People who have lost a whole finger but keep a working wrist need a finger that grips without a motor. Prosthetists order it from a catalogue, fit it to the wearer's socket and repair it at their own bench. The product is a body-powered prosthetic finger in medium adult size. Bending the wrist pulls a single connector on the back of the hand and closes the finger. When the wrist straightens, the finger must open by itself. It should wrap round whatever it meets, look like a finger, and bear sweat and washing every day.

The maker is a small 3D printing workshop. It has no moulding tools, and one technician assembles each finger by hand.

The finger slides into the maker's existing bracket, palm end first. The bracket takes a flange 14.2 mm deep, 11 mm wide and 2.6 mm thick, behind a neck 9.2 mm wide and 2.2 mm long. Corner radii are 4.3 mm at the palm end and 1.5 mm at the back.

| Need | Target or limit |
|---|---|
| Yearly volume | 300 |
| Knuckle to fingertip, along the finger | 65 to 85 mm |
| Knuckle to end of flange | 21 mm at most |
| Section | 18 mm wide, 20 mm deep at most |
| Mass, without free cord | 25 g at most |
| Bend at knuckle / mid-finger | at least 80° / 70° |
| Pull travel available | 30 mm |
| Pull to close the empty finger | 6 N at most |
| Grip at the pad, at every opening | 10 N (1 kg) |
| Proof pull | 160 N |
| Push on the open pad / on its side | 45 N / 20 N |
| Side play at the pad, in all | 2.5 mm at most |
| Full closings between spare parts | 50,000 |

# The design

**What one wrist pull must do**

The pad lies about 57 mm from the knuckle axis, measured square to the grip force, with the finger open. A 10 N grip therefore needs 0.57 N m at the knuckle and, at 31.4 mm, 0.31 N m at the middle joint. The 45 N push works the other way: 45 × 57 gives 2.6 N m, trying to bend the knuckle backward. The 20 N side load gives 20 × 60 = 1.2 N m across the knuckle's bearing. The 160 N proof pull governs everything that the cord touches.

**Two joints, one cord, a fixed last knuckle**

A rigid link from knuckle to fingertip would tie the two bends together. Once an object stopped the middle segment, the tip would stop too. One cord past two free joints lets the tip go on, so the finger wraps.

The cord's lever grows from 6.6 to 11.7 mm at the knuckle. At the middle joint it rises from 6.7 to 9.6 mm, then falls to about 7.8 mm at full bend. Over 90° and 75° that draws about 27 mm of cord. A third joint with a 6 mm lever and 50° of bend would add 5 mm and exceed the 30 mm available. The last knuckle is therefore a fixed curve in the tip. The links are 34.9 and 41.2 mm long.

**The open pinch gives way**

At the open knuckle, 0.57 N m over 6.6 mm is 86 N, or about 90 N with spring and friction. The same cord gives the middle joint 90 × 6.7 = 0.60 N m, nearly twice what the pinch needs, so the tip curls on.

Balance would need a cord lever of about 3.6 mm at the middle joint, but the hub there has a radius of 5.4 mm. A knuckle lever of 12 mm would also do it, but the palm side is only 8.4 mm from that axis. I keep the near-equal levers for now, which leaves only a hook grip when the finger is wide open. I estimate that the bare pad holds a pinch from about 50° of knuckle bend.

**Pivots that do not wobble**

Joints printed in place would save assembly, but need a gap that lets the powder out. Even 0.2 mm of play over 6.6 mm of bearing would let the pad swing 5.6 mm in all.

So each joint has a turned stainless 303 pin, 3.97 × 13.6 mm. It is pressed into cheeks reamed to 3.9 and runs in a hub reamed to 4.0. The 0.03 mm of play gives about 0.8 mm at the pad. Hub and tongue also slide 0.5 mm sideways in each fork, because those faces run as sintered.

Under the 45 N push the knuckle pin carries about 383 N. That is 18 MPa in the cheeks, over 2 × 2.65 mm of length, and about 117 MPa of bending in the pin. Glued nylon caps, 0.8 mm thick, cover the ends and carry no load.

**Stops and springs share the back**

The back of the middle segment runs on over each hub as a hood 10 mm wide. Its end butts on the fork when the joint is open. At 7.3 mm from the axis the 45 N push becomes 350 N there, or 14 MPa on about 25 mm². When closed, the palm block meets the fork. The fingertip's fork is built out on its palm side to end the middle joint at 75°, an angle set by the pull that closes the empty finger.

A single return spring along the whole back would pull equally on both joints, and with near-equal cord levers neither would lead. Two bought extension springs, both 3.5 mm outside, let me set each joint separately. Open, they hold 8.3 N mm at the knuckle and 14 N mm at the middle joint. The cord starts the first at 8.3/6.6 = 1.3 N and the second at 14/6.7 = 2.1 N, so the knuckle leads. As a joint closes, its spring lies down on a round bed instead of kinking.

**From palm side to back of hand**

The cord must pass the knuckle on the palm side yet leave at the back, so it makes an S in the base. Its two bends add up to 178°. Sliding in plain nylon at a friction of 0.2, 90 N would become 168 N, above the proof pull. Two greased brass rollers keep it to about 105 N by estimate.

If the cord leaves straight toward the wrist, the back roller carries 1.7 times the pull, or 272 N. Treated as a simple beam between its seats, the axle sees about 406 N mm. A plain 2.18 mm shank, the size of the 2-56 screw, would reach 400 MPa. The axle is therefore a stainless sleeve, 3.25 mm outside and 2.35 inside, at 166 MPa. Annealed 303 yields at 190 or more.

The sleeve is pressed through the far cheek and up to a shoulder in the near one. The screw runs clear through it into a thread at its far end. It clamps only that shoulder, so the roller stays free.

The 1.1 mm braided polyethylene cord then passes a tunnel in the middle segment, over two crests of 3.5 mm radius. It ends in a glued knot in the fingertip. A 1.5 mm throat stops the knot, and a set screw shuts the pocket.

**Three bodies out of powder**

Base, middle and fingertip are sintered in PA12. Filament printing would need supports inside the fork slots and the tunnel; powder does not. It does ask for openings through which powder can be blown out, and for reaming wherever a bore must fit. Pin bores and sleeve seats are reamed, and screw cores drilled. The anchor and set screws form their own threads in the nylon. Pins, sleeves and rollers are turned; springs, screws and cord are bought.

**Assembly and repair**

The middle slides into the base and its pin is pressed in, with a feeler beside the hub to keep the side play. The fingertip follows in the same way, then the caps. Each spring enters at the back of its bent joint. One loop is pushed home under its screw, and the other is drawn under its own by hook or thread. Rollers, sleeves and their screws come next. The cord is fed through, knotted outside the fingertip, drawn back and shut in. Its free end is cut to suit the wearer.

A spring comes out with two screws. With the set screw out, a thin rod through a 1.6 mm hole pushes the old knot out of its pocket. With the caps prised off, a pin can be driven out and a segment replaced.

**Against the brief**

- **Volume:** met; 300 a year needs no moulds.
- **Bracket:** met, with the given flange and neck.
- **Length:** met, 76.1 mm along the links; 18.5 mm from knuckle to flange end.
- **Section:** met, 15.4 mm wide and 18.1 mm deep over the palm pad.
- **Mass:** met by estimate; the pieces add up to about 22 g.
- **Bend and travel:** met, 90° and 75° with about 27 mm of cord.
- **Empty closing:** missed by estimate. With the middle joint bent to 80°, the tip spring would need 6 × 5.5/5.9 = 5.6 N, or about 6.5 N with the rollers' friction. The palm block therefore stops that joint at 75°, at the cost of 5° of wrap: there the spring pulls 5.8 N on a 5.3 mm lever and the cord still has 7.8 mm, so closing takes 5.8 × 5.3/7.8 = 3.9 N, or about 4.6 N with the rollers. The cord also turns 48° over the two crests, which at a friction of 0.2 makes 5.4 N. At the same friction, the spring's drag on its bed adds about 1 N and the pin's about 0.5 N, which makes about 7 N. The tip spring must therefore be weaker, pulling at most about 4.8 N when closed.
- **Opening by itself:** to be tested. With the palm down, I estimate that the knuckle's spring overcomes only about 0.3 N of drag in the cord.
- **Grip of 10 N:** missed below about 50° of knuckle bend, where the tip curls on. A cure means a new middle joint, its hub slim enough for a cord lever below 3.6 mm, since at 3.6 the tip only just balances; the nylon left round the pin and a weaker tip spring would have to be worked out.
- **Proof pull:** to be tested. The axles hold by calculation, but the glued knot and the nylon that carries it are unproven.
- **45 N push:** to be tested. The weak spot is the sharp palm-side corner where the neck meets the base. I estimate 45 MPa there, and PA12 yields at about 48.
- **20 N side load:** to be tested. The mouths of the knuckle's bore see about 42 MPa, more at the very edge, and may bed in.
- **Side play:** 1.8 mm at nominal sizes; to be tested, since sintered widths vary.
- **50,000 closings:** to be tested. The closed knuckle spring's coils see 8 × 3.8 × 3.1/(π × 0.4³) = 470 MPa before curvature, and its loops more. The springs are spares.
- **Sweat and washing:** to be tested. The metals are stainless and brass, but 303 resists salt less well than 304, and the rollers will need fresh grease.

To the buyer: the model below has neither the weaker tip spring nor a new middle joint. Will a hook grip do for your wearers until the knuckle has bent about 50°, or should we rebuild that joint? Release waits for that spring and your answer.

design.py (build123d, millimetres) builds the pieces and their assembly, and ends with product, the parts list, where each made piece names the folder of its shop programs. Its other words: bodies: what moves as one, the first standing still; joins: how the copies of a body hold; joints: a tree, each at 0 in the pose drawn; stops: copies that meet at the end of a range; springs: their two ends; cables: drawn only; order: each copy with the way it comes from, and how far; show: about six seconds of the product at work; stands: false if it is held, hung or bolted down; mounted: what a wall, door or bench holds; part_of: the larger machine; in_place: wound, tied or threaded where it sits; yearly: how many are made in a year; spec: the ratings, loads, sizes and flows of such a product; tools: tool points with their payload.

FILE: design.py
"""Body-powered prosthetic finger, medium size: three sintered nylon segments on two steel pins, closed by one cord and opened by two springs."""

import math
from bisect import bisect
from itertools import accumulate

from build123d import *


# Skeleton. A segment's origin is its pivot: +Y toward the fingertip, +X toward the palm, Z = 0 midway between its sides.
WIDTH = 15.4
LINK = 34.9
TIP_LENGTH = 41.2
MIDDLE_ANGLE = 14  # from the base's centre line, finger open
TIP_ANGLE = 57
KNUCKLE_RANGE, TIP_RANGE = 90, 75  # each ends where the palm block meets the fork
SIDE = WIDTH / 2

# Forks and tongues
SLOT_W = 6.2
SIDE_PLAY = 0.5  # of tongue and hub in their fork, both sides together; these faces run as sintered
RIM_GAP = 0.3  # round a hub and beside a hood
TONGUE_W = SLOT_W - SIDE_PLAY
HUB_R, HUB_W = 5.4, 7.2  # wider than its tongue, for a long bore; it slides into a recess in each cheek
TONGUE_BACK, TONGUE_ROOT = -8, Vector(3.1, 11)
# The end of a hood is its joint's opening stop. It is wider than the tongue, swings in a rebate in each cheek and butts on both
HOOD_W, HOOD_TAPER, REBATE_RUN_OUT = 10, 30, 4.5
LEAD_IN = 0.3

PIN_D, PIN_BORE, PIN_LENGTH = 3.97, 2, 13.6  # hollow to keep the finger light, and as long as the caps allow
CHEEK_BORE, HUB_BORE = 3.9, 4  # reamed: 0.07 tight in the cheeks, 0.03 of play in the hub
CAP_D, CAP_T = 7.1, 0.8
CAP_GAP = 0.1  # the hairline ring

# Skins. A row: x, y on the outline; x, y where the flat side ends; depth of the rounding between.
TOP_LAYER = 0.15  # each flat side stands out of the rounding as a fine step
# Base
SHOULDER_Y = -13.7
BASE_ROWS = [
    (-1.0, -26.0, -2.0, -23.0, 4),  # cut off at the shoulder
    (5.0, -23.0, 1.3, -21.0, 5.5),
    (6.7, -18.0, 2.4, -17.6, 5.5),
    (6.9, SHOULDER_Y, 2.6, -13.5, 5.5),  # palm side
    (7.3, -9.0, 2.9, -8.6, 5.5),
    (8.0, -4.5, 3.6, -3.8, 5.5),
    (8.4, 0.0, 4.2, -0.2, 5.5),  # cheek
    (7.3, 4.2, 3.6, 2.1, 5),
    (4.3, 7.5, 2.1, 3.6, 4),
    (0.0, 8.8, 0.0, 4.2, 4),
    (-4.4, 7.6, -2.1, 3.6, 4),
    (-7.6, 4.4, -3.8, 2.1, 4),
    (-9.0, 0.0, -5.1, -0.6, 4.5),  # back
    (-9.6, -4.5, -5.7, -4.7, 4.5),
    (-9.7, -9.0, -6.0, -9.0, 4),
    (-9.1, SHOULDER_Y, -5.8, -13.5, 4),
    (-8.3, -18.0, -5.2, -17.6, 4),
    (-6.6, -23.0, -4.4, -21.0, 4),
]
SHOULDER_EDGE_R = 0.4
BOSS_D = 5  # buries both ends of the back roller's screw in the rounding
FOOT_Y = -18.5
FOOT_BACK, FOOT_PALM = -8.5, 5.7
FLANGE_W, FLANGE_T = 11, 2.6
NECK_W = 9.2
FOOT_BACK_R, FOOT_PALM_R, FOOT_EDGE_R = 1.5, 4.3, 0.5
SLOT_FLOOR_Y, SLOT_FLOOR_R = -12.3, 2.8
BASE_SLOT = [(0, 0), (-1.4, -5), (-1.4, -8.5), (2.4, SLOT_FLOOR_Y), (12, SLOT_FLOOR_Y)]
FOOT_SLOT = [(-12, -19), (-0.3, -19), (-3, -15.5), (-3, -11), (-6, -7.9), (-12, -7.9)]  # takes the back roller

# Middle segment and fingertip
MIDDLE_HALF = [
    (-9.6, LINK / 2, -5.7, LINK / 2, 4),  # back
    (-9.5, 12.0, -5.7, 12.0, 4),
    (-9.2, 6.0, -5.5, 6.0, 4.5),
    (-8.9, 0.0, -5.0, 0.5, 5.5),  # end of the hood
    (-8.0, -4.5, -4.6, -2.5, 5.5),  # cut away for the fork
    (-4.0, -6.0, -3.8, -3.5, 4),
    (-1.0, -3.0, -2.8, -1.5, 3),
    (-1.0, 5.5, -2.2, 6.8, 2),
    (1.5, 8.5, 0.5, 9.9, 1.8),
    (4.6, 9.0, 2.9, 10.4, 2.5),
    (6.8, 10.7, 3.3, 11.2, 4.5),  # palm block
    (7.8, 13.6, 3.4, 13.8, 5.5),
    (7.9, LINK / 2, 3.4, LINK / 2, 5.5),
]
HOLLOW_R, HORN_Y = 9, 4.3  # the shoulders that face the cheeks, and where their horns end
PAD_X, PAD_LENGTH, PAD_W, PAD_SIDE_R, PAD_EDGE_R = 8.5, 8, 11.4, 4.6, 1.2
PAD_CROWN = (4.0, 31.4)  # where the fingertip presses
TIP_ROWS = [
    (-4.5, -7.6, -2.1, -3.6, 4),  # cheek
    (0.0, -8.7, 0.0, -4.2, 4),
    (4.3, -7.5, 2.1, -3.6, 4),
    (7.4, -4.3, 3.6, -2.1, 4),
    (8.2, 0.0, 4.1, -0.1, 5),
    (7.3, 3.7, 3.2, 2.6, 5),  # palm side
    (5.8, 8.6, 1.8, 7.5, 5),  # built out to meet the palm block at the end of TIP_RANGE
    (4.5, 13.6, 0.3, 12.6, 5),
    (2.3, 19.3, -1.9, 18.6, 5),
    (2.4, 24.1, -2.0, 23.3, 5),
    (3.4, 28.2, -1.6, 26.0, 5),  # pad
    (*PAD_CROWN, -1.6, 27.0, 4.5),
    (3.6, 34.6, -2.0, 27.6, 4.5),
    (2.1, 37.5, -2.6, 27.7, 4.5),
    (0.3, 39.4, -3.2, 27.6, 4),
    (-1.2, 39.6, -3.7, 27.4, 4),
    (-2.9, 38.2, -4.4, 27.0, 4),  # nail bed
    (-4.5, 35.2, -4.9, 26.4, 4),
    (-5.8, 31.9, -5.1, 25.6, 4.5),
    (-7.4, 28.1, -5.4, 24.2, 4.5),
    (-9.3, 23.4, -5.9, 21.4, 4.5),  # rigid last knuckle
    (-10.6, 18.7, -6.6, 17.8, 4.5),
    (-10.9, 13.1, -7.0, 13.3, 4),
    (-10.2, 7.4, -6.5, 8.1, 4),  # back
    (-9.3, 2.0, -5.1, 2.7, 4.5),
    (-8.2, -3.3, -4.0, -1.5, 4.5),
]
NAIL_W = 10.4
NAIL_ROWS = [
    (-6.0, 30.7, -4.7, 33.3, 4),  # root
    (-4.4, 31.6, -3.8, 33.6, 4),
    (-2.7, 34.6, -3.0, 35.2, 3),
    (-0.5, 38.3, -2.1, 36.7, 4),
    (0.5, 40.2, -1.8, 37.3, 4),
    (0.0, TIP_LENGTH, -2.0, 37.8, 4),  # free edge
    (-2.1, 40.2, -2.9, 37.5, 4),
    (-3.9, 38.0, -3.7, 36.6, 3),
    (-5.2, 35.1, -4.4, 35.2, 3),
    (-6.2, 32.2, -4.8, 34.0, 3.5),
]
# Each side falls toward the nail in fine steps
STEPS_AT, STEPS_ANGLE, STEPS_TOP = (-2.5, 29.3), 64, SIDE - 0.1
STEP_H, STEP_PLACES = 0.2, (0, 1.7, 2.8, 3.7, 4.5, 5.2, 5.8, 6.3)
TIP_SLOT = [(-12, -12), (12, -12), (12, 12.3), (7.5, 12.3), (1.5, 6.7), (-1.5, 5.3), (0, 0)]

# Screws: flat heads to ASME B18.6.3, set screw to ASME B18.3.
ANCHOR_SCREW = dict(d=1.52, pitch=0.318, pilot=1.2, core=1.3, clear=1.8, head=2.9, length=12.7)  # 0-80 UNF x 1/2
ROLLER_SCREW = dict(d=2.18, pitch=0.454, pilot=1.75, core=1.85, clear=2.2, seat=2.35, head=4.1, length=14.3)  # 2-56 UNC x 9/16, threaded to the head
SET_SCREW = dict(d=4.17, pitch=0.794, pilot=3.45, core=3.55, mouth=4.9, key=2, length=6.35)
HEAD_ROOM = 0.5
HEAD_ANGLE = 82
BASE_ANCHOR = Vector(-5.9, -4.4, SIDE - 0.5)  # the middle of each screw's top face, in its segment
BACK_ROLLER = Vector(-6.6, -10.6, SIDE - 0.8)
PALM_ROLLER = Vector(2.4, -8.5, SIDE - 0.5)
REAR_ANCHOR = Vector(-6, 11.1, SIDE - 0.7)
FRONT_ANCHOR = Vector(REAR_ANCHOR.X, LINK - REAR_ANCHOR.Y, REAR_ANCHOR.Z)
TIP_ANCHOR = Vector(-7.5, 8.7, SIDE - 1.1)
KNOT_POCKET = Vector(0.3, 10.6, SIDE - 0.8)
POCKET_FLOOR = -4.5  # deep enough for the knot and its 3.2 tail
PUSH_OUT_D = 1.6

# Extension springs, with their initial tension in N. Open, they hold 8.3 and 14 N mm, so the knuckle leads however the hand is turned.
SPRING_OD = 3.5
KNUCKLE_SPRING = dict(wire=0.4, coils=26, tension=1.0)  # 0.29 N/mm; pulls 1.6 N open and 3.8 N closed
TIP_SPRING = dict(wire=0.48, coils=37, tension=2.0)  # 0.46 N/mm; pulls 3 N open and 5.8 N closed
# As its joint closes, a spring lies down on a bed round the pin: centre, radius of the spring's centre line, and angle
KNUCKLE_BED, BED_R, BED_ANGLE = Vector(1.1, 1.3), 6.3, 112
TIP_BED = Vector(KNUCKLE_BED.X, LINK - KNUCKLE_BED.Y)
CHANNEL_PLAY, CHANNEL_RUN_OUT = 0.2, 4
CHANNEL_W = SPRING_OD + 2 * CHANNEL_PLAY
FORK_CHANNELS, FORK_CHANNEL_ANGLE = (4.6, 5.3), 35  # in a fork the spring swings between two radii about the pin
SLIT_H = 1.5  # holds a loop flat under its screw
RAMP = (0.7, 1.5)  # from the screw to the two ends of the ramp that leads the loop into the slit

# Cord and its way
CORD_D = 1.1
ROLLER_D, ROLLER_LENGTH, ROLLER_BORE = 4.76, 4.76, 3.3  # 3/16 inch spacers, greased
ROLLER_POCKET_R, ROLLER_POCKET_W = 3.8, 5.1
# A roller's axle is a smooth sleeve, pressed through the far cheek and up to a shoulder in the near one
# The screw runs clear through it to a thread in its far end, and clamps only that shoulder, so the roller stays free
ROLLER_PLAY, SLEEVE_LENGTH, SLEEVE_THREAD, SLEEVE_EDGE = 0.05, 12.2, 3, 0.15
SLEEVE_D, SLEEVE_BORE = ROLLER_BORE - ROLLER_PLAY, ROLLER_SCREW["seat"]
SLEEVE_SEAT_D, SLEEVE_SHOULDER_Z = 3.2, 4.8  # reamed: 0.05 tight in both cheeks
TUNNEL_W, TUNNEL_FLOOR_X = 2.4, 3.5  # through the palm block; each mouth is a slot
# The tunnel's palm wall: lip, crest, crest, lip. The knuckle's crest lies further out, to favour that joint's lever
BRIDGE = [(7.3, 11.3), (6, 12.8), (5.3, 22.4), (6.8, 24.2)]
LIP_R, CREST_R = 0.6, 3.5  # the cord slides on the crests and never reaches the lips
# From the knot pocket into the tip's slot: a throat that stops the knot, between two round walls that the cord swings over
THROAT_W, THROAT_R, PASSAGE_ANGLE = 1.5, 2.5, -38
KNOT_D = 3.3
CORD_WRAP = (-9, 135)  # where it comes onto the palm roller and leaves the back roller
# The free end, cut to reach a connector on the back of the hand
FREE_CORD = [(-12.5, -10.6, 7.5), (-20, -12.5, 6.8), (-26, -14.1, 6), (-29.5, -16.3, 5), (-30.5, -20, 3.6), (-30, -26, 2),
             (-29.7, -35, 0.8), (-30.5, -43.5, 0.6), (-33.4, -51, 0.6), (-41, -62, 0.6)]

# Where the segments lie
BASE_AT = Location((0, 0, SIDE))
MIDDLE_AT = BASE_AT * Rot(0, 0, -MIDDLE_ANGLE)
TIP_AT = MIDDLE_AT * Pos(0, LINK) * Rot(0, 0, MIDDLE_ANGLE - TIP_ANGLE)
BOTH_SIDES = (Rot(0, 0, 0), Rot(180, 0, 0))


def polar(radius, angle):
    return Vector(radius, 0).rotate(Axis.Z, angle)


def plan(point):
    return Vector(point.X, point.Y)


def heading(way):
    return math.degrees(math.atan2(way.Y, way.X))


def placed(frame, point):
    return (frame * Pos(point)).position


def seen_from(frame, other, point):
    """A point of the segment at other, in the plan of the segment at frame."""
    return plan(placed(frame.inverse() * other, point))


def tangent(anchor, centre, radius, hand):
    """Where a line from the anchor touches a circle: hand 1 on its way anticlockwise round it, -1 clockwise."""
    reach = plan(anchor - centre)
    return centre + polar(radius, heading(reach) + hand * math.degrees(math.acos(radius / reach.length)))


def knuckle_spring_path():
    """In the base: straight from anchor to anchor, just clear of its bed."""
    return Wire([Edge.make_line(plan(BASE_ANCHOR), seen_from(BASE_AT, MIDDLE_AT, REAR_ANCHOR))])


def tip_spring_path():
    """In the fingertip: from anchor to anchor over its bed."""
    start, end, bed = plan(TIP_ANCHOR), seen_from(TIP_AT, MIDDLE_AT, FRONT_ANCHOR), seen_from(TIP_AT, MIDDLE_AT, TIP_BED)
    on, off = tangent(start, bed, BED_R, 1), tangent(end, bed, BED_R, -1)
    return Wire([Edge.make_line(start, on), Edge.make_tangent_arc(on, on - start, off), Edge.make_line(off, end)])


def cushion(rows, width):
    """A smooth body with two flat sides, lofted from side to side through its outline."""
    steps = [math.dist(a[:2], b[:2]) for a, b in zip(rows, rows[1:] + rows[:1])]
    levels = [math.sin(math.radians(angle)) for angle in range(-84, 85, 7)]  # closer together toward the sides
    sections = []
    for level in levels:
        points = []
        for x, y, side_x, side_y, depth in rows:
            here, last = (math.sqrt(1 - abs(at) ** (width / depth)) for at in (level, levels[-1]))
            swell = (here - last) / (1 - last)
            points.append(Vector(side_x + (x - side_x) * swell, side_y + (y - side_y) * swell, level / levels[-1] * width / 2))
        sections.append(Wire([Edge.make_spline(points, periodic=True, parameters=[0, *accumulate(steps)])]))
    return Solid.make_loft(sections)


def stepped(skin):
    """The skin with its fine step round each flat side."""
    with BuildPart(mode=Mode.PRIVATE) as body:
        add(skin)
        for plane in (Plane.XY, Plane.YX):
            split(bisect_by=plane.offset(SIDE - TOP_LAYER), keep=Keep.BOTTOM)
        extrude(body.faces().filter_by(Plane.XY), amount=TOP_LAYER)
    return body.part


def cone_depth(large, small):
    return (large - small) / 2 / math.tan(math.radians(HEAD_ANGLE / 2))


def screw_hole(screw, at):
    """Countersunk and clear on the near side, a pilot on the far side."""
    mouth, pilot, clear = screw["head"] + HEAD_ROOM, screw["pilot"] / 2, screw["clear"] / 2
    with BuildPart(mode=Mode.PRIVATE) as hole:
        with BuildSketch(Plane.XZ):
            seat = at.Z - cone_depth(screw["head"], screw["clear"])
            Polygon((0, -WIDTH), (pilot, -WIDTH), (pilot, 0), (clear, 0), (clear, seat),
                    (mouth / 2, seat + cone_depth(mouth, screw["clear"])), (mouth / 2, WIDTH), (0, WIDTH), align=None)
        revolve(axis=Axis.Z)
    return Pos(plan(at)) * hole.part


def strip(start, end, width):
    """A round-ended channel between two points of the plan."""
    with BuildSketch(mode=Mode.PRIVATE) as channel:
        with Locations(Location(plan(start + end) / 2, heading(end - start))):
            SlotCenterToCenter(plan(end - start).length, width)
    return channel.sketch


def fork_room(outline, stop, swing):
    """All that is taken out of a fork for its joint. The hood lies at the angle stop when the joint is open, and turns from there by swing."""
    closed, hand, rebate = stop + swing, math.copysign(1, swing), HOOD_W / 2 + RIM_GAP
    heel, edge = polar(HUB_R, closed), polar(WIDTH, closed + hand * (90 - HOOD_TAPER))
    with BuildPart(mode=Mode.PRIVATE) as room:
        # Rebates for the hood, which run out on a slope
        with BuildSketch():
            with BuildLine():
                Polyline((0, 0), polar(WIDTH, stop), polar(WIDTH, closed), heel + edge, heel, close=True)
            make_face()
        extrude(amount=rebate, both=True)
        with BuildSketch(Plane(heel, x_dir=edge.rotate(Axis.Z, hand * 90), z_dir=edge)):
            Polygon((0, rebate), (0, -rebate), (REBATE_RUN_OUT, -SLOT_W / 2), (REBATE_RUN_OUT, SLOT_W / 2), align=None)
        extrude(amount=WIDTH)
        Cylinder(HUB_R, WIDTH, mode=Mode.SUBTRACT)

        # Slot for the tongue, and the recesses along which its hub slides in
        with BuildSketch():
            Polygon(*outline, polar(WIDTH, stop), align=None)
            Circle(HUB_R + RIM_GAP)
        extrude(amount=SLOT_W / 2, both=True)
        extrude(strip(Vector(), polar(WIDTH, stop + hand * 90), 2 * (HUB_R + RIM_GAP)), amount=(HUB_W + SIDE_PLAY) / 2, both=True)

        # The pin's bore and the seats of its caps
        with BuildSketch(Plane.XZ):
            bore, seat, floor = CHEEK_BORE / 2, CAP_D / 2 + CAP_GAP, SIDE - CAP_T
            Polygon((0, 0), (bore, 0), (bore, floor - LEAD_IN), (bore + LEAD_IN, floor), (seat, floor), (seat, WIDTH), (0, WIDTH), align=None)
            mirror(about=Plane.XZ)
        revolve(axis=Axis.Z)
    return room.part


def spring_channel(anchor, centre, radius, angle):
    """From an anchor screw and on round a centre: a slit for the loop, a ramp that turns it flat and stops the coil, then room for the coil."""
    way, (near, far) = tangent(anchor, centre, radius, math.copysign(1, angle)) - plan(anchor), RAMP
    with BuildPart(mode=Mode.PRIVATE) as channel:
        with BuildLine():
            run = Line((0, 0), (way.length, 0))
            bend = JernArc(run @ 1, run % 1, radius, angle)
            Line(bend @ 1, bend @ 1 + (bend % 1) * CHANNEL_RUN_OUT)
        with BuildSketch(Plane.YZ):
            RectangleRounded(CHANNEL_W, CHANNEL_W, SPRING_OD / 2)
        sweep()
        with BuildSketch(Plane.XZ):
            Polygon((0, SLIT_H / 2), (near, SLIT_H / 2), (far, CHANNEL_W / 2), (0, CHANNEL_W), align=None)
            mirror(about=Plane.XZ)
        extrude(amount=SPRING_OD, both=True, mode=Mode.SUBTRACT)
        Cylinder(CHANNEL_W / 2, SLIT_H)
    return Location(plan(anchor), heading(way)) * channel.part


def foot_section(width):
    with BuildSketch(mode=Mode.PRIVATE) as section:
        with Locations((FOOT_BACK, 0)):
            Rectangle(FOOT_PALM - FOOT_BACK, width, align=(Align.MIN, Align.CENTER))
        fillet(section.vertices().group_by(Axis.X)[-1], FOOT_PALM_R)
        fillet(section.vertices().group_by(Axis.X)[0], FOOT_BACK_R)
    return section.sketch


# The cord makes an S in the base: under the palm roller, across, and over the back roller.
CORD_R = (ROLLER_D + CORD_D) / 2
ROLLER_LINE = plan(PALM_ROLLER - BACK_ROLLER)
CROSSING = heading(ROLLER_LINE) + math.degrees(math.acos(2 * CORD_R / ROLLER_LINE.length))


def make_base():
    with BuildPart() as base:
        add(cushion(BASE_ROWS, WIDTH))
        split(bisect_by=Plane.XZ.offset(-SHOULDER_Y), keep=Keep.BOTTOM)
        fillet(base.faces().sort_by(Axis.Y)[0].edges(), SHOULDER_EDGE_R)
        add(stepped(base.part), mode=Mode.REPLACE)
        with Locations(BACK_ROLLER):
            Cylinder(BOSS_D / 2, BACK_ROLLER.Z + SIDE, align=(Align.CENTER, Align.CENTER, Align.MAX))

        # Neck and flange, which slide into the maker's bracket
        with BuildSketch(Plane.XZ.offset(-SHOULDER_Y)):
            add(foot_section(NECK_W))
        extrude(amount=SHOULDER_Y - FOOT_Y - FLANGE_T)
        with BuildSketch(Plane.XZ.offset(-FOOT_Y)):
            add(foot_section(FLANGE_W))
        extrude(amount=-FLANGE_T)
        fillet(base.faces().sort_by(Axis.Y)[0].edges(), FOOT_EDGE_R)

        with BuildPart(mode=Mode.SUBTRACT):
            # Fork up to the tongue's stop
            add(fork_room([*BASE_SLOT, (WIDTH, WIDTH), (-WIDTH, WIDTH)], 180 - MIDDLE_ANGLE, -KNUCKLE_RANGE))

            # A bevelled boss on each cheek leads the palm roller in, and keeps the cord from slipping off it
            rise = (SLOT_W - ROLLER_POCKET_W) / 2
            with Locations(*[Pos(plan(PALM_ROLLER)) * side * Pos(0, 0, ROLLER_POCKET_W / 2) for side in BOTH_SIDES]):
                Cone((ROLLER_D - rise) / 2, (ROLLER_D + rise) / 2, rise, align=(Align.CENTER, Align.CENTER, Align.MIN), mode=Mode.SUBTRACT)

            # Roller pockets, the cord's crossing and its way out
            with BuildSketch():
                Polygon(*FOOT_SLOT, align=None)
                with Locations(plan(BACK_ROLLER), plan(PALM_ROLLER)):
                    Circle(ROLLER_POCKET_R)
                add(strip(BACK_ROLLER + polar(CORD_R, CROSSING), PALM_ROLLER - polar(CORD_R, CROSSING), TUNNEL_W))
            extrude(amount=ROLLER_POCKET_W / 2, both=True)

            # The slot's floor is rounded into the cheeks, and leads their pull into the neck
            with BuildSketch(Plane.YZ), Locations((SLOT_FLOOR_Y, 0)):
                Rectangle(2 * SLOT_FLOOR_R, WIDTH)
                RectangleRounded(WIDTH, SLOT_W, SLOT_FLOOR_R, align=(Align.MIN, Align.CENTER), mode=Mode.SUBTRACT)
            extrude(amount=WIDTH, mode=Mode.SUBTRACT)

        # Spring channel. Its slit runs on into the foot's slot, from where a hook draws the loop under its screw
        for radius in FORK_CHANNELS:
            add(spring_channel(BASE_ANCHOR, Vector(), radius, -FORK_CHANNEL_ANGLE), mode=Mode.SUBTRACT)
        extrude(strip(BASE_ANCHOR, BACK_ROLLER, CHANNEL_W), amount=SLIT_H / 2, both=True, mode=Mode.SUBTRACT)

        add(screw_hole(ANCHOR_SCREW, BASE_ANCHOR), mode=Mode.SUBTRACT)
        for roller in (BACK_ROLLER, PALM_ROLLER):
            add(screw_hole(ROLLER_SCREW, roller), mode=Mode.SUBTRACT)

            # The sleeve's seat, entered from the far side
            with Locations(Plane((roller.X, roller.Y, -SIDE), z_dir=(0, 0, -1))):
                CounterSinkHole(SLEEVE_SEAT_D / 2, SLEEVE_SEAT_D / 2 + LEAD_IN, SIDE + SLEEVE_SHOULDER_Z, 90)
    return base.part


def make_middle():
    far_half = [(x, LINK - y, side_x, LINK - side_y, depth) for x, y, side_x, side_y, depth in MIDDLE_HALF[-2:0:-1]]
    waist, heel = Plane.XZ.offset(-LINK / 2), Vector(-HUB_R - RIM_GAP, 0)
    with BuildPart() as middle:
        add(stepped(cushion(MIDDLE_HALF + far_half, WIDTH)))

        # A hollow shoulder at each end; the back runs on through it as the hood, up to the stop
        with BuildPart(mode=Mode.SUBTRACT):
            Cylinder(HOLLOW_R, 2 * WIDTH)
            Box(2 * WIDTH, 2 * HORN_Y, 2 * WIDTH)
            with BuildSketch():
                Polygon((-WIDTH, 0), heel, heel + polar(WIDTH, 90 + HOOD_TAPER), align=None)
            extrude(amount=HOOD_W / 2, both=True, mode=Mode.SUBTRACT)
            Box(2 * WIDTH, WIDTH, 2 * WIDTH, align=(Align.CENTER, Align.MAX, Align.CENTER))
            mirror(about=waist)

        # Raised pad on the palm side
        with BuildPart() as pad:
            with BuildSketch(waist):
                with Locations((PAD_X, 0)):
                    RectangleRounded(PAD_W, PAD_W, PAD_SIDE_R, align=(Align.MAX, Align.CENTER))
            extrude(amount=PAD_LENGTH / 2, both=True)
            fillet(pad.faces().filter_by(Axis.Y).edges(), PAD_EDGE_R)

        # Cord tunnel under a rounded bridge
        with BuildSketch():
            with Locations((TUNNEL_FLOOR_X, 0)):
                Rectangle(SIDE, LINK, align=Align.MIN)
            with BuildSketch(mode=Mode.SUBTRACT) as bridge:
                Polygon((WIDTH, LINK / 2), *BRIDGE[::-1], align=None)
                for corner, radius in zip(BRIDGE, (LIP_R, CREST_R, CREST_R, LIP_R)):
                    fillet(bridge.vertices().sort_by_distance(corner)[0], radius)
        extrude(amount=TUNNEL_W / 2, both=True, mode=Mode.SUBTRACT)

        # A hub at each end, on its tongue and bored for the pin
        with BuildPart() as tongue:
            with BuildSketch():
                Circle(HUB_R)
                Rectangle(-TONGUE_BACK, HUB_R, align=(Align.MAX, Align.MIN))
            extrude(amount=HUB_W / 2, both=True)
            chamfer(tongue.edges().filter_by(GeomType.CIRCLE), LEAD_IN)
            with BuildSketch():
                Circle(HUB_R)
                Polygon((TONGUE_BACK, 0), (0, 0), tangent(TONGUE_ROOT, Vector(), HUB_R, -1), TONGUE_ROOT, (TONGUE_BACK, TONGUE_ROOT.Y), align=None)
            extrude(amount=TONGUE_W / 2, both=True)
            with Locations((0, 0, HUB_W / 2)):
                CounterSinkHole(HUB_BORE / 2, HUB_BORE / 2 + LEAD_IN, counter_sink_angle=90)
            mirror(about=waist)

        # Spring channels, which run on round the hubs as the beds
        for at, bed, angle in ((REAR_ANCHOR, KNUCKLE_BED, BED_ANGLE), (FRONT_ANCHOR, TIP_BED, -BED_ANGLE)):
            add(spring_channel(at, bed, BED_R + CHANNEL_PLAY, angle), mode=Mode.SUBTRACT)

        # The slit runs through, so that a hook from the knuckle's end draws the tip spring's loop under its screw
        extrude(strip(REAR_ANCHOR, FRONT_ANCHOR, CHANNEL_W), amount=SLIT_H / 2, both=True, mode=Mode.SUBTRACT)

        for at in (REAR_ANCHOR, FRONT_ANCHOR):
            add(screw_hole(ANCHOR_SCREW, at), mode=Mode.SUBTRACT)
    return middle.part


def make_fingertip():
    with BuildPart() as tip:
        add(stepped(cushion(TIP_ROWS, WIDTH)))
        add(cushion(NAIL_ROWS, NAIL_W))

        # Steps on both sides
        along = polar(1, STEPS_ANGLE)
        with BuildSketch(Plane(STEPS_AT, x_dir=along, z_dir=along.rotate(Axis.Z, -90))):
            with Locations(*[(place, STEPS_TOP - k * STEP_H) for k, place in enumerate(STEP_PLACES, 1)]):
                Rectangle(SIDE, SIDE, align=Align.MIN)
            mirror(about=Plane.XZ)
        extrude(amount=SIDE, both=True, mode=Mode.SUBTRACT)

        # Fork up to the tongue's stop
        add(fork_room(TIP_SLOT, 180 + TIP_ANGLE - MIDDLE_ANGLE, TIP_RANGE), mode=Mode.SUBTRACT)

        # Spring channel, as wide as the spring swings from open to closed. Pushed home, the loop lies under its screw
        for radius in FORK_CHANNELS:
            add(spring_channel(TIP_ANCHOR, Vector(), radius, FORK_CHANNEL_ANGLE), mode=Mode.SUBTRACT)
        add(screw_hole(ANCHOR_SCREW, TIP_ANCHOR), mode=Mode.SUBTRACT)

        # Countersunk knot pocket
        with Locations((KNOT_POCKET.X, KNOT_POCKET.Y, SIDE)):
            CounterSinkHole(SET_SCREW["pilot"] / 2, SET_SCREW["mouth"] / 2, SIDE - POCKET_FLOOR, HEAD_ANGLE)
            Hole(PUSH_OUT_D / 2)

        # The cord's passage into the slot
        with BuildSketch(Location(plan(KNOT_POCKET) + polar(KNOT_D / 2, PASSAGE_ANGLE), PASSAGE_ANGLE)):
            Rectangle(SIDE, THROAT_W + 2 * THROAT_R, align=(Align.MIN, Align.CENTER))
            Rectangle(KNOT_D, THROAT_W)
            with GridLocations(0, THROAT_W + 2 * THROAT_R, 1, 2):
                Circle(THROAT_R, mode=Mode.SUBTRACT)
        extrude(amount=THROAT_W / 2, both=True, mode=Mode.SUBTRACT)
    return tip.part


def make_cord_roller():
    with BuildPart() as roller:
        Cylinder(ROLLER_D / 2, ROLLER_LENGTH)
        chamfer(roller.edges().filter_by(GeomType.CIRCLE), LEAD_IN)
        Hole(ROLLER_BORE / 2)
    return roller.part


def make_roller_sleeve():
    with BuildPart() as sleeve:
        Cylinder(SLEEVE_D / 2, SLEEVE_LENGTH)
        chamfer(sleeve.edges().filter_by(GeomType.CIRCLE), SLEEVE_EDGE)
        with Locations((0, 0, SLEEVE_LENGTH / 2)):
            CounterBoreHole(ROLLER_SCREW["d"] / 2, SLEEVE_BORE / 2, SLEEVE_LENGTH - SLEEVE_THREAD)
    return sleeve.part


def make_pivot_cap():
    with BuildPart() as cap:
        Cylinder(CAP_D / 2, CAP_T, align=(Align.CENTER, Align.CENTER, Align.MIN))
        chamfer(cap.edges().sort_by(Axis.Z)[0], LEAD_IN)
    return cap.part


def make_pivot_pin():
    with BuildPart() as pin:
        Cylinder(PIN_D / 2, PIN_LENGTH)
        chamfer(pin.edges().filter_by(GeomType.CIRCLE), LEAD_IN)
        Hole(PIN_BORE / 2)
    return pin.part


def flat_head_screw(screw):
    """The origin is the middle of the head's top face."""
    head, thread, length = screw["head"] / 2, screw["d"] / 2, screw["length"]
    point = screw["pitch"] / 2
    with BuildPart() as part:
        with BuildSketch(Plane.XZ):
            Polygon((0, -length), (thread - point, -length), (thread, point - length), (thread, -cone_depth(2 * head, 2 * thread)),
                    (head, 0), (0, 0), align=None)
        revolve(axis=Axis.Z)
        for plane in (Plane.XZ, Plane.YZ):  # cross recess
            with BuildSketch(plane):
                Polygon((-0.15 * head, -0.6 * head), (0.15 * head, -0.6 * head), (0.58 * head, 0), (-0.58 * head, 0), align=None)
            extrude(amount=0.13 * head, both=True, mode=Mode.SUBTRACT)
        Cone(0.1 * head, 0.33 * head, 0.55 * head, align=(Align.CENTER, Align.CENTER, Align.MAX), mode=Mode.SUBTRACT)
    return part.part


def make_anchor_screw():
    return flat_head_screw(ANCHOR_SCREW)


def make_roller_screw():
    return flat_head_screw(ROLLER_SCREW)


def make_set_screw():
    with BuildPart() as screw:
        Cylinder(SET_SCREW["d"] / 2, SET_SCREW["length"], align=(Align.CENTER, Align.CENTER, Align.MAX))
        chamfer(screw.edges().filter_by(GeomType.CIRCLE), SET_SCREW["pitch"] / 2)
        with BuildSketch():
            RegularPolygon(SET_SCREW["key"] / 2, 6, major_radius=False)
        extrude(amount=-SET_SCREW["key"], mode=Mode.SUBTRACT)
        with Locations((0, 0, -SET_SCREW["length"])):  # cup point
            Cone(SET_SCREW["d"] / 4, 0, 0.6, align=(Align.CENTER, Align.CENTER, Align.MIN), mode=Mode.SUBTRACT)
    return screw.part


def extension_spring(path, sizes):
    """The spring as fitted along path, a loop bearing on the screw at each end."""
    def on_path(along, across, z=0):
        at = min(max(along / path.length, 0), 1)
        way = path % at
        return path @ at + way * (along - at * path.length) + way.rotate(Axis.Z, 90) * across + (0, 0, z)

    coils, coil_r = sizes["coils"], (SPRING_OD - sizes["wire"]) / 2
    eye = coil_r - (sizes["wire"] + ANCHOR_SCREW["d"]) / 2
    first, count = eye + coil_r, 8 * coils
    step = (path.length - 2 * first) / count
    loop = [Vector(eye, 0) + polar(coil_r, angle) for angle in range(60, 271, 42)] + [Vector(first - coil_r / 2, -coil_r)]

    # Over the bed the coils fan out, and keep their spacing on the inside of the bend
    inside = [on_path(first + k * step, coil_r) for k in range(count + 1)]
    run = [0, *accumulate((b - a).length for a, b in zip(inside, inside[1:]))]
    turns = []
    for k in range(1, count):
        reached = run[-1] * k / count
        i = bisect(run, reached) - 1
        turns.append(Vector(first + step * (i + (reached - run[i]) / (run[i + 1] - run[i])), -coil_r).rotate(Axis.X, 45 * k))
    points = [on_path(*p) for p in loop + turns + [Vector(path.length - p.X, p.Y) for p in reversed(loop)]]
    wire, lengths = Edge.make_spline(points), coils // 5  # swept a few coils at a time
    with BuildPart() as spring:
        with BuildSketch(Plane(wire @ 0, z_dir=wire % 0)):
            Circle(sizes["wire"] / 2)
        sweep(path=Wire([wire.trim(k / lengths, (k + 1) / lengths) for k in range(lengths)]))
    return spring.part


def make_knuckle_spring():
    return extension_spring(knuckle_spring_path(), KNUCKLE_SPRING)


def make_tip_spring():
    return extension_spring(tip_spring_path(), TIP_SPRING)


def make_cord_knot():
    # The glued stopper knot and its tail, packed between the pocket's floor and the set screw
    height = KNOT_POCKET.Z - SET_SCREW["length"] - POCKET_FLOOR
    turns = math.ceil(height / CORD_D)
    with BuildPart() as knot:
        with BuildSketch(Plane.XZ):
            Rectangle((KNOT_D - CORD_D) / 2, height, align=Align.MIN)
            with Locations(((KNOT_D - CORD_D) / 2, height / 2)), GridLocations(0, (height - CORD_D) / (turns - 1), 1, turns):
                Circle(CORD_D / 2)
        revolve(axis=Axis.Z)
    return knot.part


def cord_way():
    """From the knot, on the palm side of both pivots, round the rollers and out toward the wrist."""
    (on, off), under = CORD_WRAP, CROSSING - 180
    rear, front = (Vector(x - CORD_D / 2, y) for x, y in BRIDGE[1:3])
    out = polar(1, PASSAGE_ANGLE)
    throat = plan(KNOT_POCKET) + out * (KNOT_D + CORD_D) / 2
    span = (seen_from(TIP_AT, MIDDLE_AT, front) - throat).normalized()
    way = [("tip", TIP_AT, plan(KNOT_POCKET), out), ("tip", TIP_AT, throat + span, span)]
    way += [("middle", MIDDLE_AT, crest, (rear - front).normalized()) for crest in (front, rear)]
    way += [("base", BASE_AT, plan(PALM_ROLLER) + polar(CORD_R, a), polar(1, a - 90)) for a in (on, (on + under) / 2, under)]
    way += [("base", BASE_AT, plan(BACK_ROLLER) + polar(CORD_R, a), polar(1, a + 90)) for a in (CROSSING, off)]
    through = [[body, placed(frame, point), placed(frame, point + along) - placed(frame, point)] for body, frame, point, along in way]
    free = [through[-1][1], *map(Vector, FREE_CORD)]
    return through + [["base", point, (after - before).normalized()] for before, point, after in zip(free, free[1:], free[2:] + free[-1:])]


def anchor(frame, screw):
    return placed(frame, plan(screw))


if __name__ == "__main__":
    roller, anchor_screw, roller_screw = make_cord_roller(), make_anchor_screw(), make_roller_screw()
    sleeve, pin, cap = make_roller_sleeve(), make_pivot_pin(), make_pivot_cap()
    anchors = [BASE_AT * Pos(BASE_ANCHOR), MIDDLE_AT * Pos(REAR_ANCHOR), MIDDLE_AT * Pos(FRONT_ANCHOR), TIP_AT * Pos(TIP_ANCHOR)]
    assembly = Compound(children=[
        BASE_AT * make_base(),  # Base-1
        MIDDLE_AT * make_middle(),  # Middle-1
        TIP_AT * make_fingertip(),  # Fingertip-1
        *[fork * pin for fork in (BASE_AT, TIP_AT)],  # Pivot pin
        *[fork * side * Pos(0, 0, SIDE - CAP_T) * cap for fork in (BASE_AT, TIP_AT) for side in BOTH_SIDES],  # Pivot cap
        *[BASE_AT * Pos(plan(at)) * roller for at in (BACK_ROLLER, PALM_ROLLER)],  # Cord roller
        *[BASE_AT * Pos(at.X, at.Y, SLEEVE_SHOULDER_Z - SLEEVE_LENGTH / 2) * sleeve for at in (BACK_ROLLER, PALM_ROLLER)],  # Roller sleeve
        *[BASE_AT * Location(at, 45) * roller_screw for at in (BACK_ROLLER, PALM_ROLLER)],  # Roller screw
        *[at * anchor_screw for at in anchors],  # Anchor screw
        BASE_AT * make_knuckle_spring(),  # Knuckle spring-1
        TIP_AT * make_tip_spring(),  # Tip spring-1
        TIP_AT * Pos(KNOT_POCKET.X, KNOT_POCKET.Y, POCKET_FLOOR) * make_cord_knot(),  # Cord knot-1
        TIP_AT * Pos(KNOT_POCKET) * make_set_screw(),  # Set screw-1
    ])


def nylon(folder):
    return {"folder": folder, "material": "PA12", "finish": "#322e31 matt plastic"}


def stainless_screw(name, screw, tapped=False):
    """A machine screw. Unless its mate is tapped, it forms its thread in the nylon as it goes in."""
    start = -cone_depth(screw.get("head", screw["d"]), screw["d"])
    pitch = screw["pitch"] if tapped else -screw["pitch"]
    return {"bought": name, "material": "stainless steel 304", "finish": "stainless steel",
            "threads": [{"male": True, "d": screw["d"], "pitch": pitch, "from": [0, 0, start], "to": [0, 0, -screw["length"]]}]}


def bought_spring(sizes):
    wire, coils = sizes["wire"], sizes["coils"]
    free = (coils + 1) * wire + 2 * (SPRING_OD - 2 * wire)  # inside the loops
    return {"bought": f"extension spring {SPRING_OD} x {wire} with loops, {coils} coils, free length {free:.1f}, initial tension {sizes['tension']} N",
            "material": "stainless spring steel 301",
            "finish": "stainless steel", "flexible": True}


UP, DOWN, FORWARD, BACKWARD = [0, 0, 1], [0, 0, -1], polar(1, 90 - MIDDLE_ANGLE), polar(1, 180 - TIP_ANGLE)
FINGER_PAD = placed(TIP_AT, Vector(PAD_CROWN))
PAD_NEWTONS, CORD_NEWTONS = 10, 160
PUSH_NEWTONS, SIDE_NEWTONS = 45, 20  # a push with the open finger, and a thumb's pinch on its side

product = {
    "name": "Body-powered prosthetic finger, medium",
    "yearly": 300,
    "pieces": {
        "Base": nylon("base"),
        "Middle": nylon("middle"),
        "Fingertip": nylon("fingertip"),
        "Pivot cap": nylon("pivot_cap"),
        "Cord roller": {"folder": "cord_roller", "material": "brass C360", "finish": "brass"},
        "Roller sleeve": {"folder": "roller_sleeve", "material": "stainless steel 303", "finish": "stainless steel"},
        "Pivot pin": {"folder": "pivot_pin", "material": "stainless steel 303", "finish": "stainless steel"},
        "Anchor screw": stainless_screw("flat head Phillips screw 0-80 UNF x 1/2", ANCHOR_SCREW),
        "Roller screw": stainless_screw("flat head Phillips screw 2-56 UNC x 9/16", ROLLER_SCREW, tapped=True),  # low-strength thread lock in the sleeve
        "Set screw": stainless_screw("cup point socket set screw 8-32 UNC x 1/4", SET_SCREW),
        "Knuckle spring": bought_spring(KNUCKLE_SPRING),
        "Tip spring": bought_spring(TIP_SPRING),
        "Cord knot": {"bought": "braided polyethylene cord 1.1, its knotted end", "material": "HDPE", "finish": "#3c3c3a plastic"},
    },
    "bodies": {
        "base": ["Base-1"],
        "middle": ["Middle-1", "Anchor screw-2", "Anchor screw-3", "Knuckle spring-1", "Tip spring-1"],  # only one end of each spring rides here
        "tip": ["Fingertip-1", "Pivot pin-2", "Pivot cap-3", "Pivot cap-4", "Anchor screw-4", "Cord knot-1", "Set screw-1"],
    },
    "joins": [
        ["Pivot pin-1", "Base-1", "press"], ["Pivot cap-1", "Base-1", "glue"], ["Pivot cap-2", "Base-1", "glue"],
        ["Pivot pin-2", "Fingertip-1", "press"], ["Pivot cap-3", "Fingertip-1", "glue"], ["Pivot cap-4", "Fingertip-1", "glue"],
        ["Roller sleeve-1", "Base-1", "press"], ["Roller sleeve-2", "Base-1", "press"],
    ],
    "joints": [
        {"name": "knuckle", "type": "hinge", "on": "base", "moves": "middle", "at": MIDDLE_AT.position, "axis": DOWN, "range": [0, KNUCKLE_RANGE]},
        {"name": "middle joint", "type": "hinge", "on": "middle", "moves": "tip", "at": TIP_AT.position, "axis": DOWN, "range": [0, TIP_RANGE]},
    ],
    "stops": [
        *[{"joint": "knuckle", "at": end, "between": ["Middle-1", "Base-1"]} for end in (0, KNUCKLE_RANGE)],
        *[{"joint": "middle joint", "at": end, "between": ["Fingertip-1", "Middle-1"]} for end in (0, TIP_RANGE)],
    ],
    "springs": [
        {"copy": "Knuckle spring-1", "from": ["base", anchor(BASE_AT, BASE_ANCHOR)], "to": ["middle", anchor(MIDDLE_AT, REAR_ANCHOR)]},
        {"copy": "Tip spring-1", "from": ["tip", anchor(TIP_AT, TIP_ANCHOR)], "to": ["middle", anchor(MIDDLE_AT, FRONT_ANCHOR)]},
    ],
    # A pull of 27 mm shuts the finger. 90 N past the rollers (105 N at the free end) gives the knuckle the torque of 10 N at the open pad.
    # The bare pad holds a pinch from about 50 degrees of knuckle on. Further open, with the two levers about equal, the tip curls on into a hook grip.
    "cables": [{"d": CORD_D, "finish": "#3c3c3a plastic", "through": cord_way()}],
    "tools": [{"on": "Fingertip-1", "at": FINGER_PAD, "payload_kg": 1}],
    "order": [
        {"put": ["Base-1"]},
        {"put": ["Middle-1"], "from": FORWARD, "travel": 16},
        {"put": ["Pivot pin-1"], "from": UP, "travel": 16},  # each pin is pressed with a feeler beside the hub, which keeps the side play
        {"put": ["Fingertip-1"], "from": FORWARD, "travel": 16},
        {"put": ["Pivot pin-2"], "from": UP, "travel": 16},
        {"put": ["Pivot cap-1", "Pivot cap-3"], "from": UP, "travel": 4},
        {"put": ["Pivot cap-2", "Pivot cap-4"], "from": DOWN, "travel": 4},
        {"put": ["Tip spring-1"], "in_place": "threaded"},  # each spring goes in at the back of its bent joint, and is drawn on by hook or thread
        {"put": ["Anchor screw-4"], "from": UP, "travel": 16},
        {"put": ["Anchor screw-3"], "from": UP, "travel": 16},
        {"put": ["Knuckle spring-1"], "in_place": "threaded"},
        {"put": ["Anchor screw-2"], "from": UP, "travel": 16},
        {"put": ["Anchor screw-1"], "from": UP, "travel": 16},
        {"put": ["Cord roller-1"], "from": polar(1, 200), "travel": 10},
        {"put": ["Roller sleeve-1"], "from": DOWN, "travel": 14},  # each sleeve is pressed with a feeler beside its roller, which keeps the end play
        {"put": ["Cord roller-2"], "from": [1, 0, 0], "travel": 12},
        {"put": ["Roller sleeve-2"], "from": DOWN, "travel": 14},
        {"put": ["Roller screw-1", "Roller screw-2"], "from": UP, "travel": 18},
        {"put": ["Cord knot-1"], "from": UP, "travel": 14},  # the cord is fed through, knotted outside and drawn back
        {"put": ["Set screw-1"], "from": UP, "travel": 18},
    ],
    "show": [
        {"move": {"knuckle": 45}, "seconds": 0.8},  # the knuckle leads
        {"move": {"knuckle": 45, "middle joint": 65}, "seconds": 0.9},  # as when an object stops the middle segment: the tip goes on
        {"move": {"knuckle": 0, "middle joint": 0}, "seconds": 1},
        {"move": {"knuckle": KNUCKLE_RANGE}, "seconds": 1},  # an empty fist
        {"move": {"knuckle": KNUCKLE_RANGE, "middle joint": TIP_RANGE}, "seconds": 1},
        {"move": {"knuckle": 0, "middle joint": 0}, "seconds": 1.3},
    ],
    "part_of": "partial hand prosthesis",
    "stands": False,
    "mounted": ["Base-1"],  # in use its foot sits in the socket's bracket
    "spec": {
        "grams": 22,
        "loads": [*[{"on": "Fingertip-1", "newtons": newtons, "way": way, "at": FINGER_PAD}
                    for newtons, way in ((PAD_NEWTONS, BACKWARD), (PUSH_NEWTONS, BACKWARD), (SIDE_NEWTONS, UP))],
                  {"on": "Cord knot-1", "newtons": CORD_NEWTONS, "way": polar(1, PASSAGE_ANGLE - TIP_ANGLE)}],
    },
}
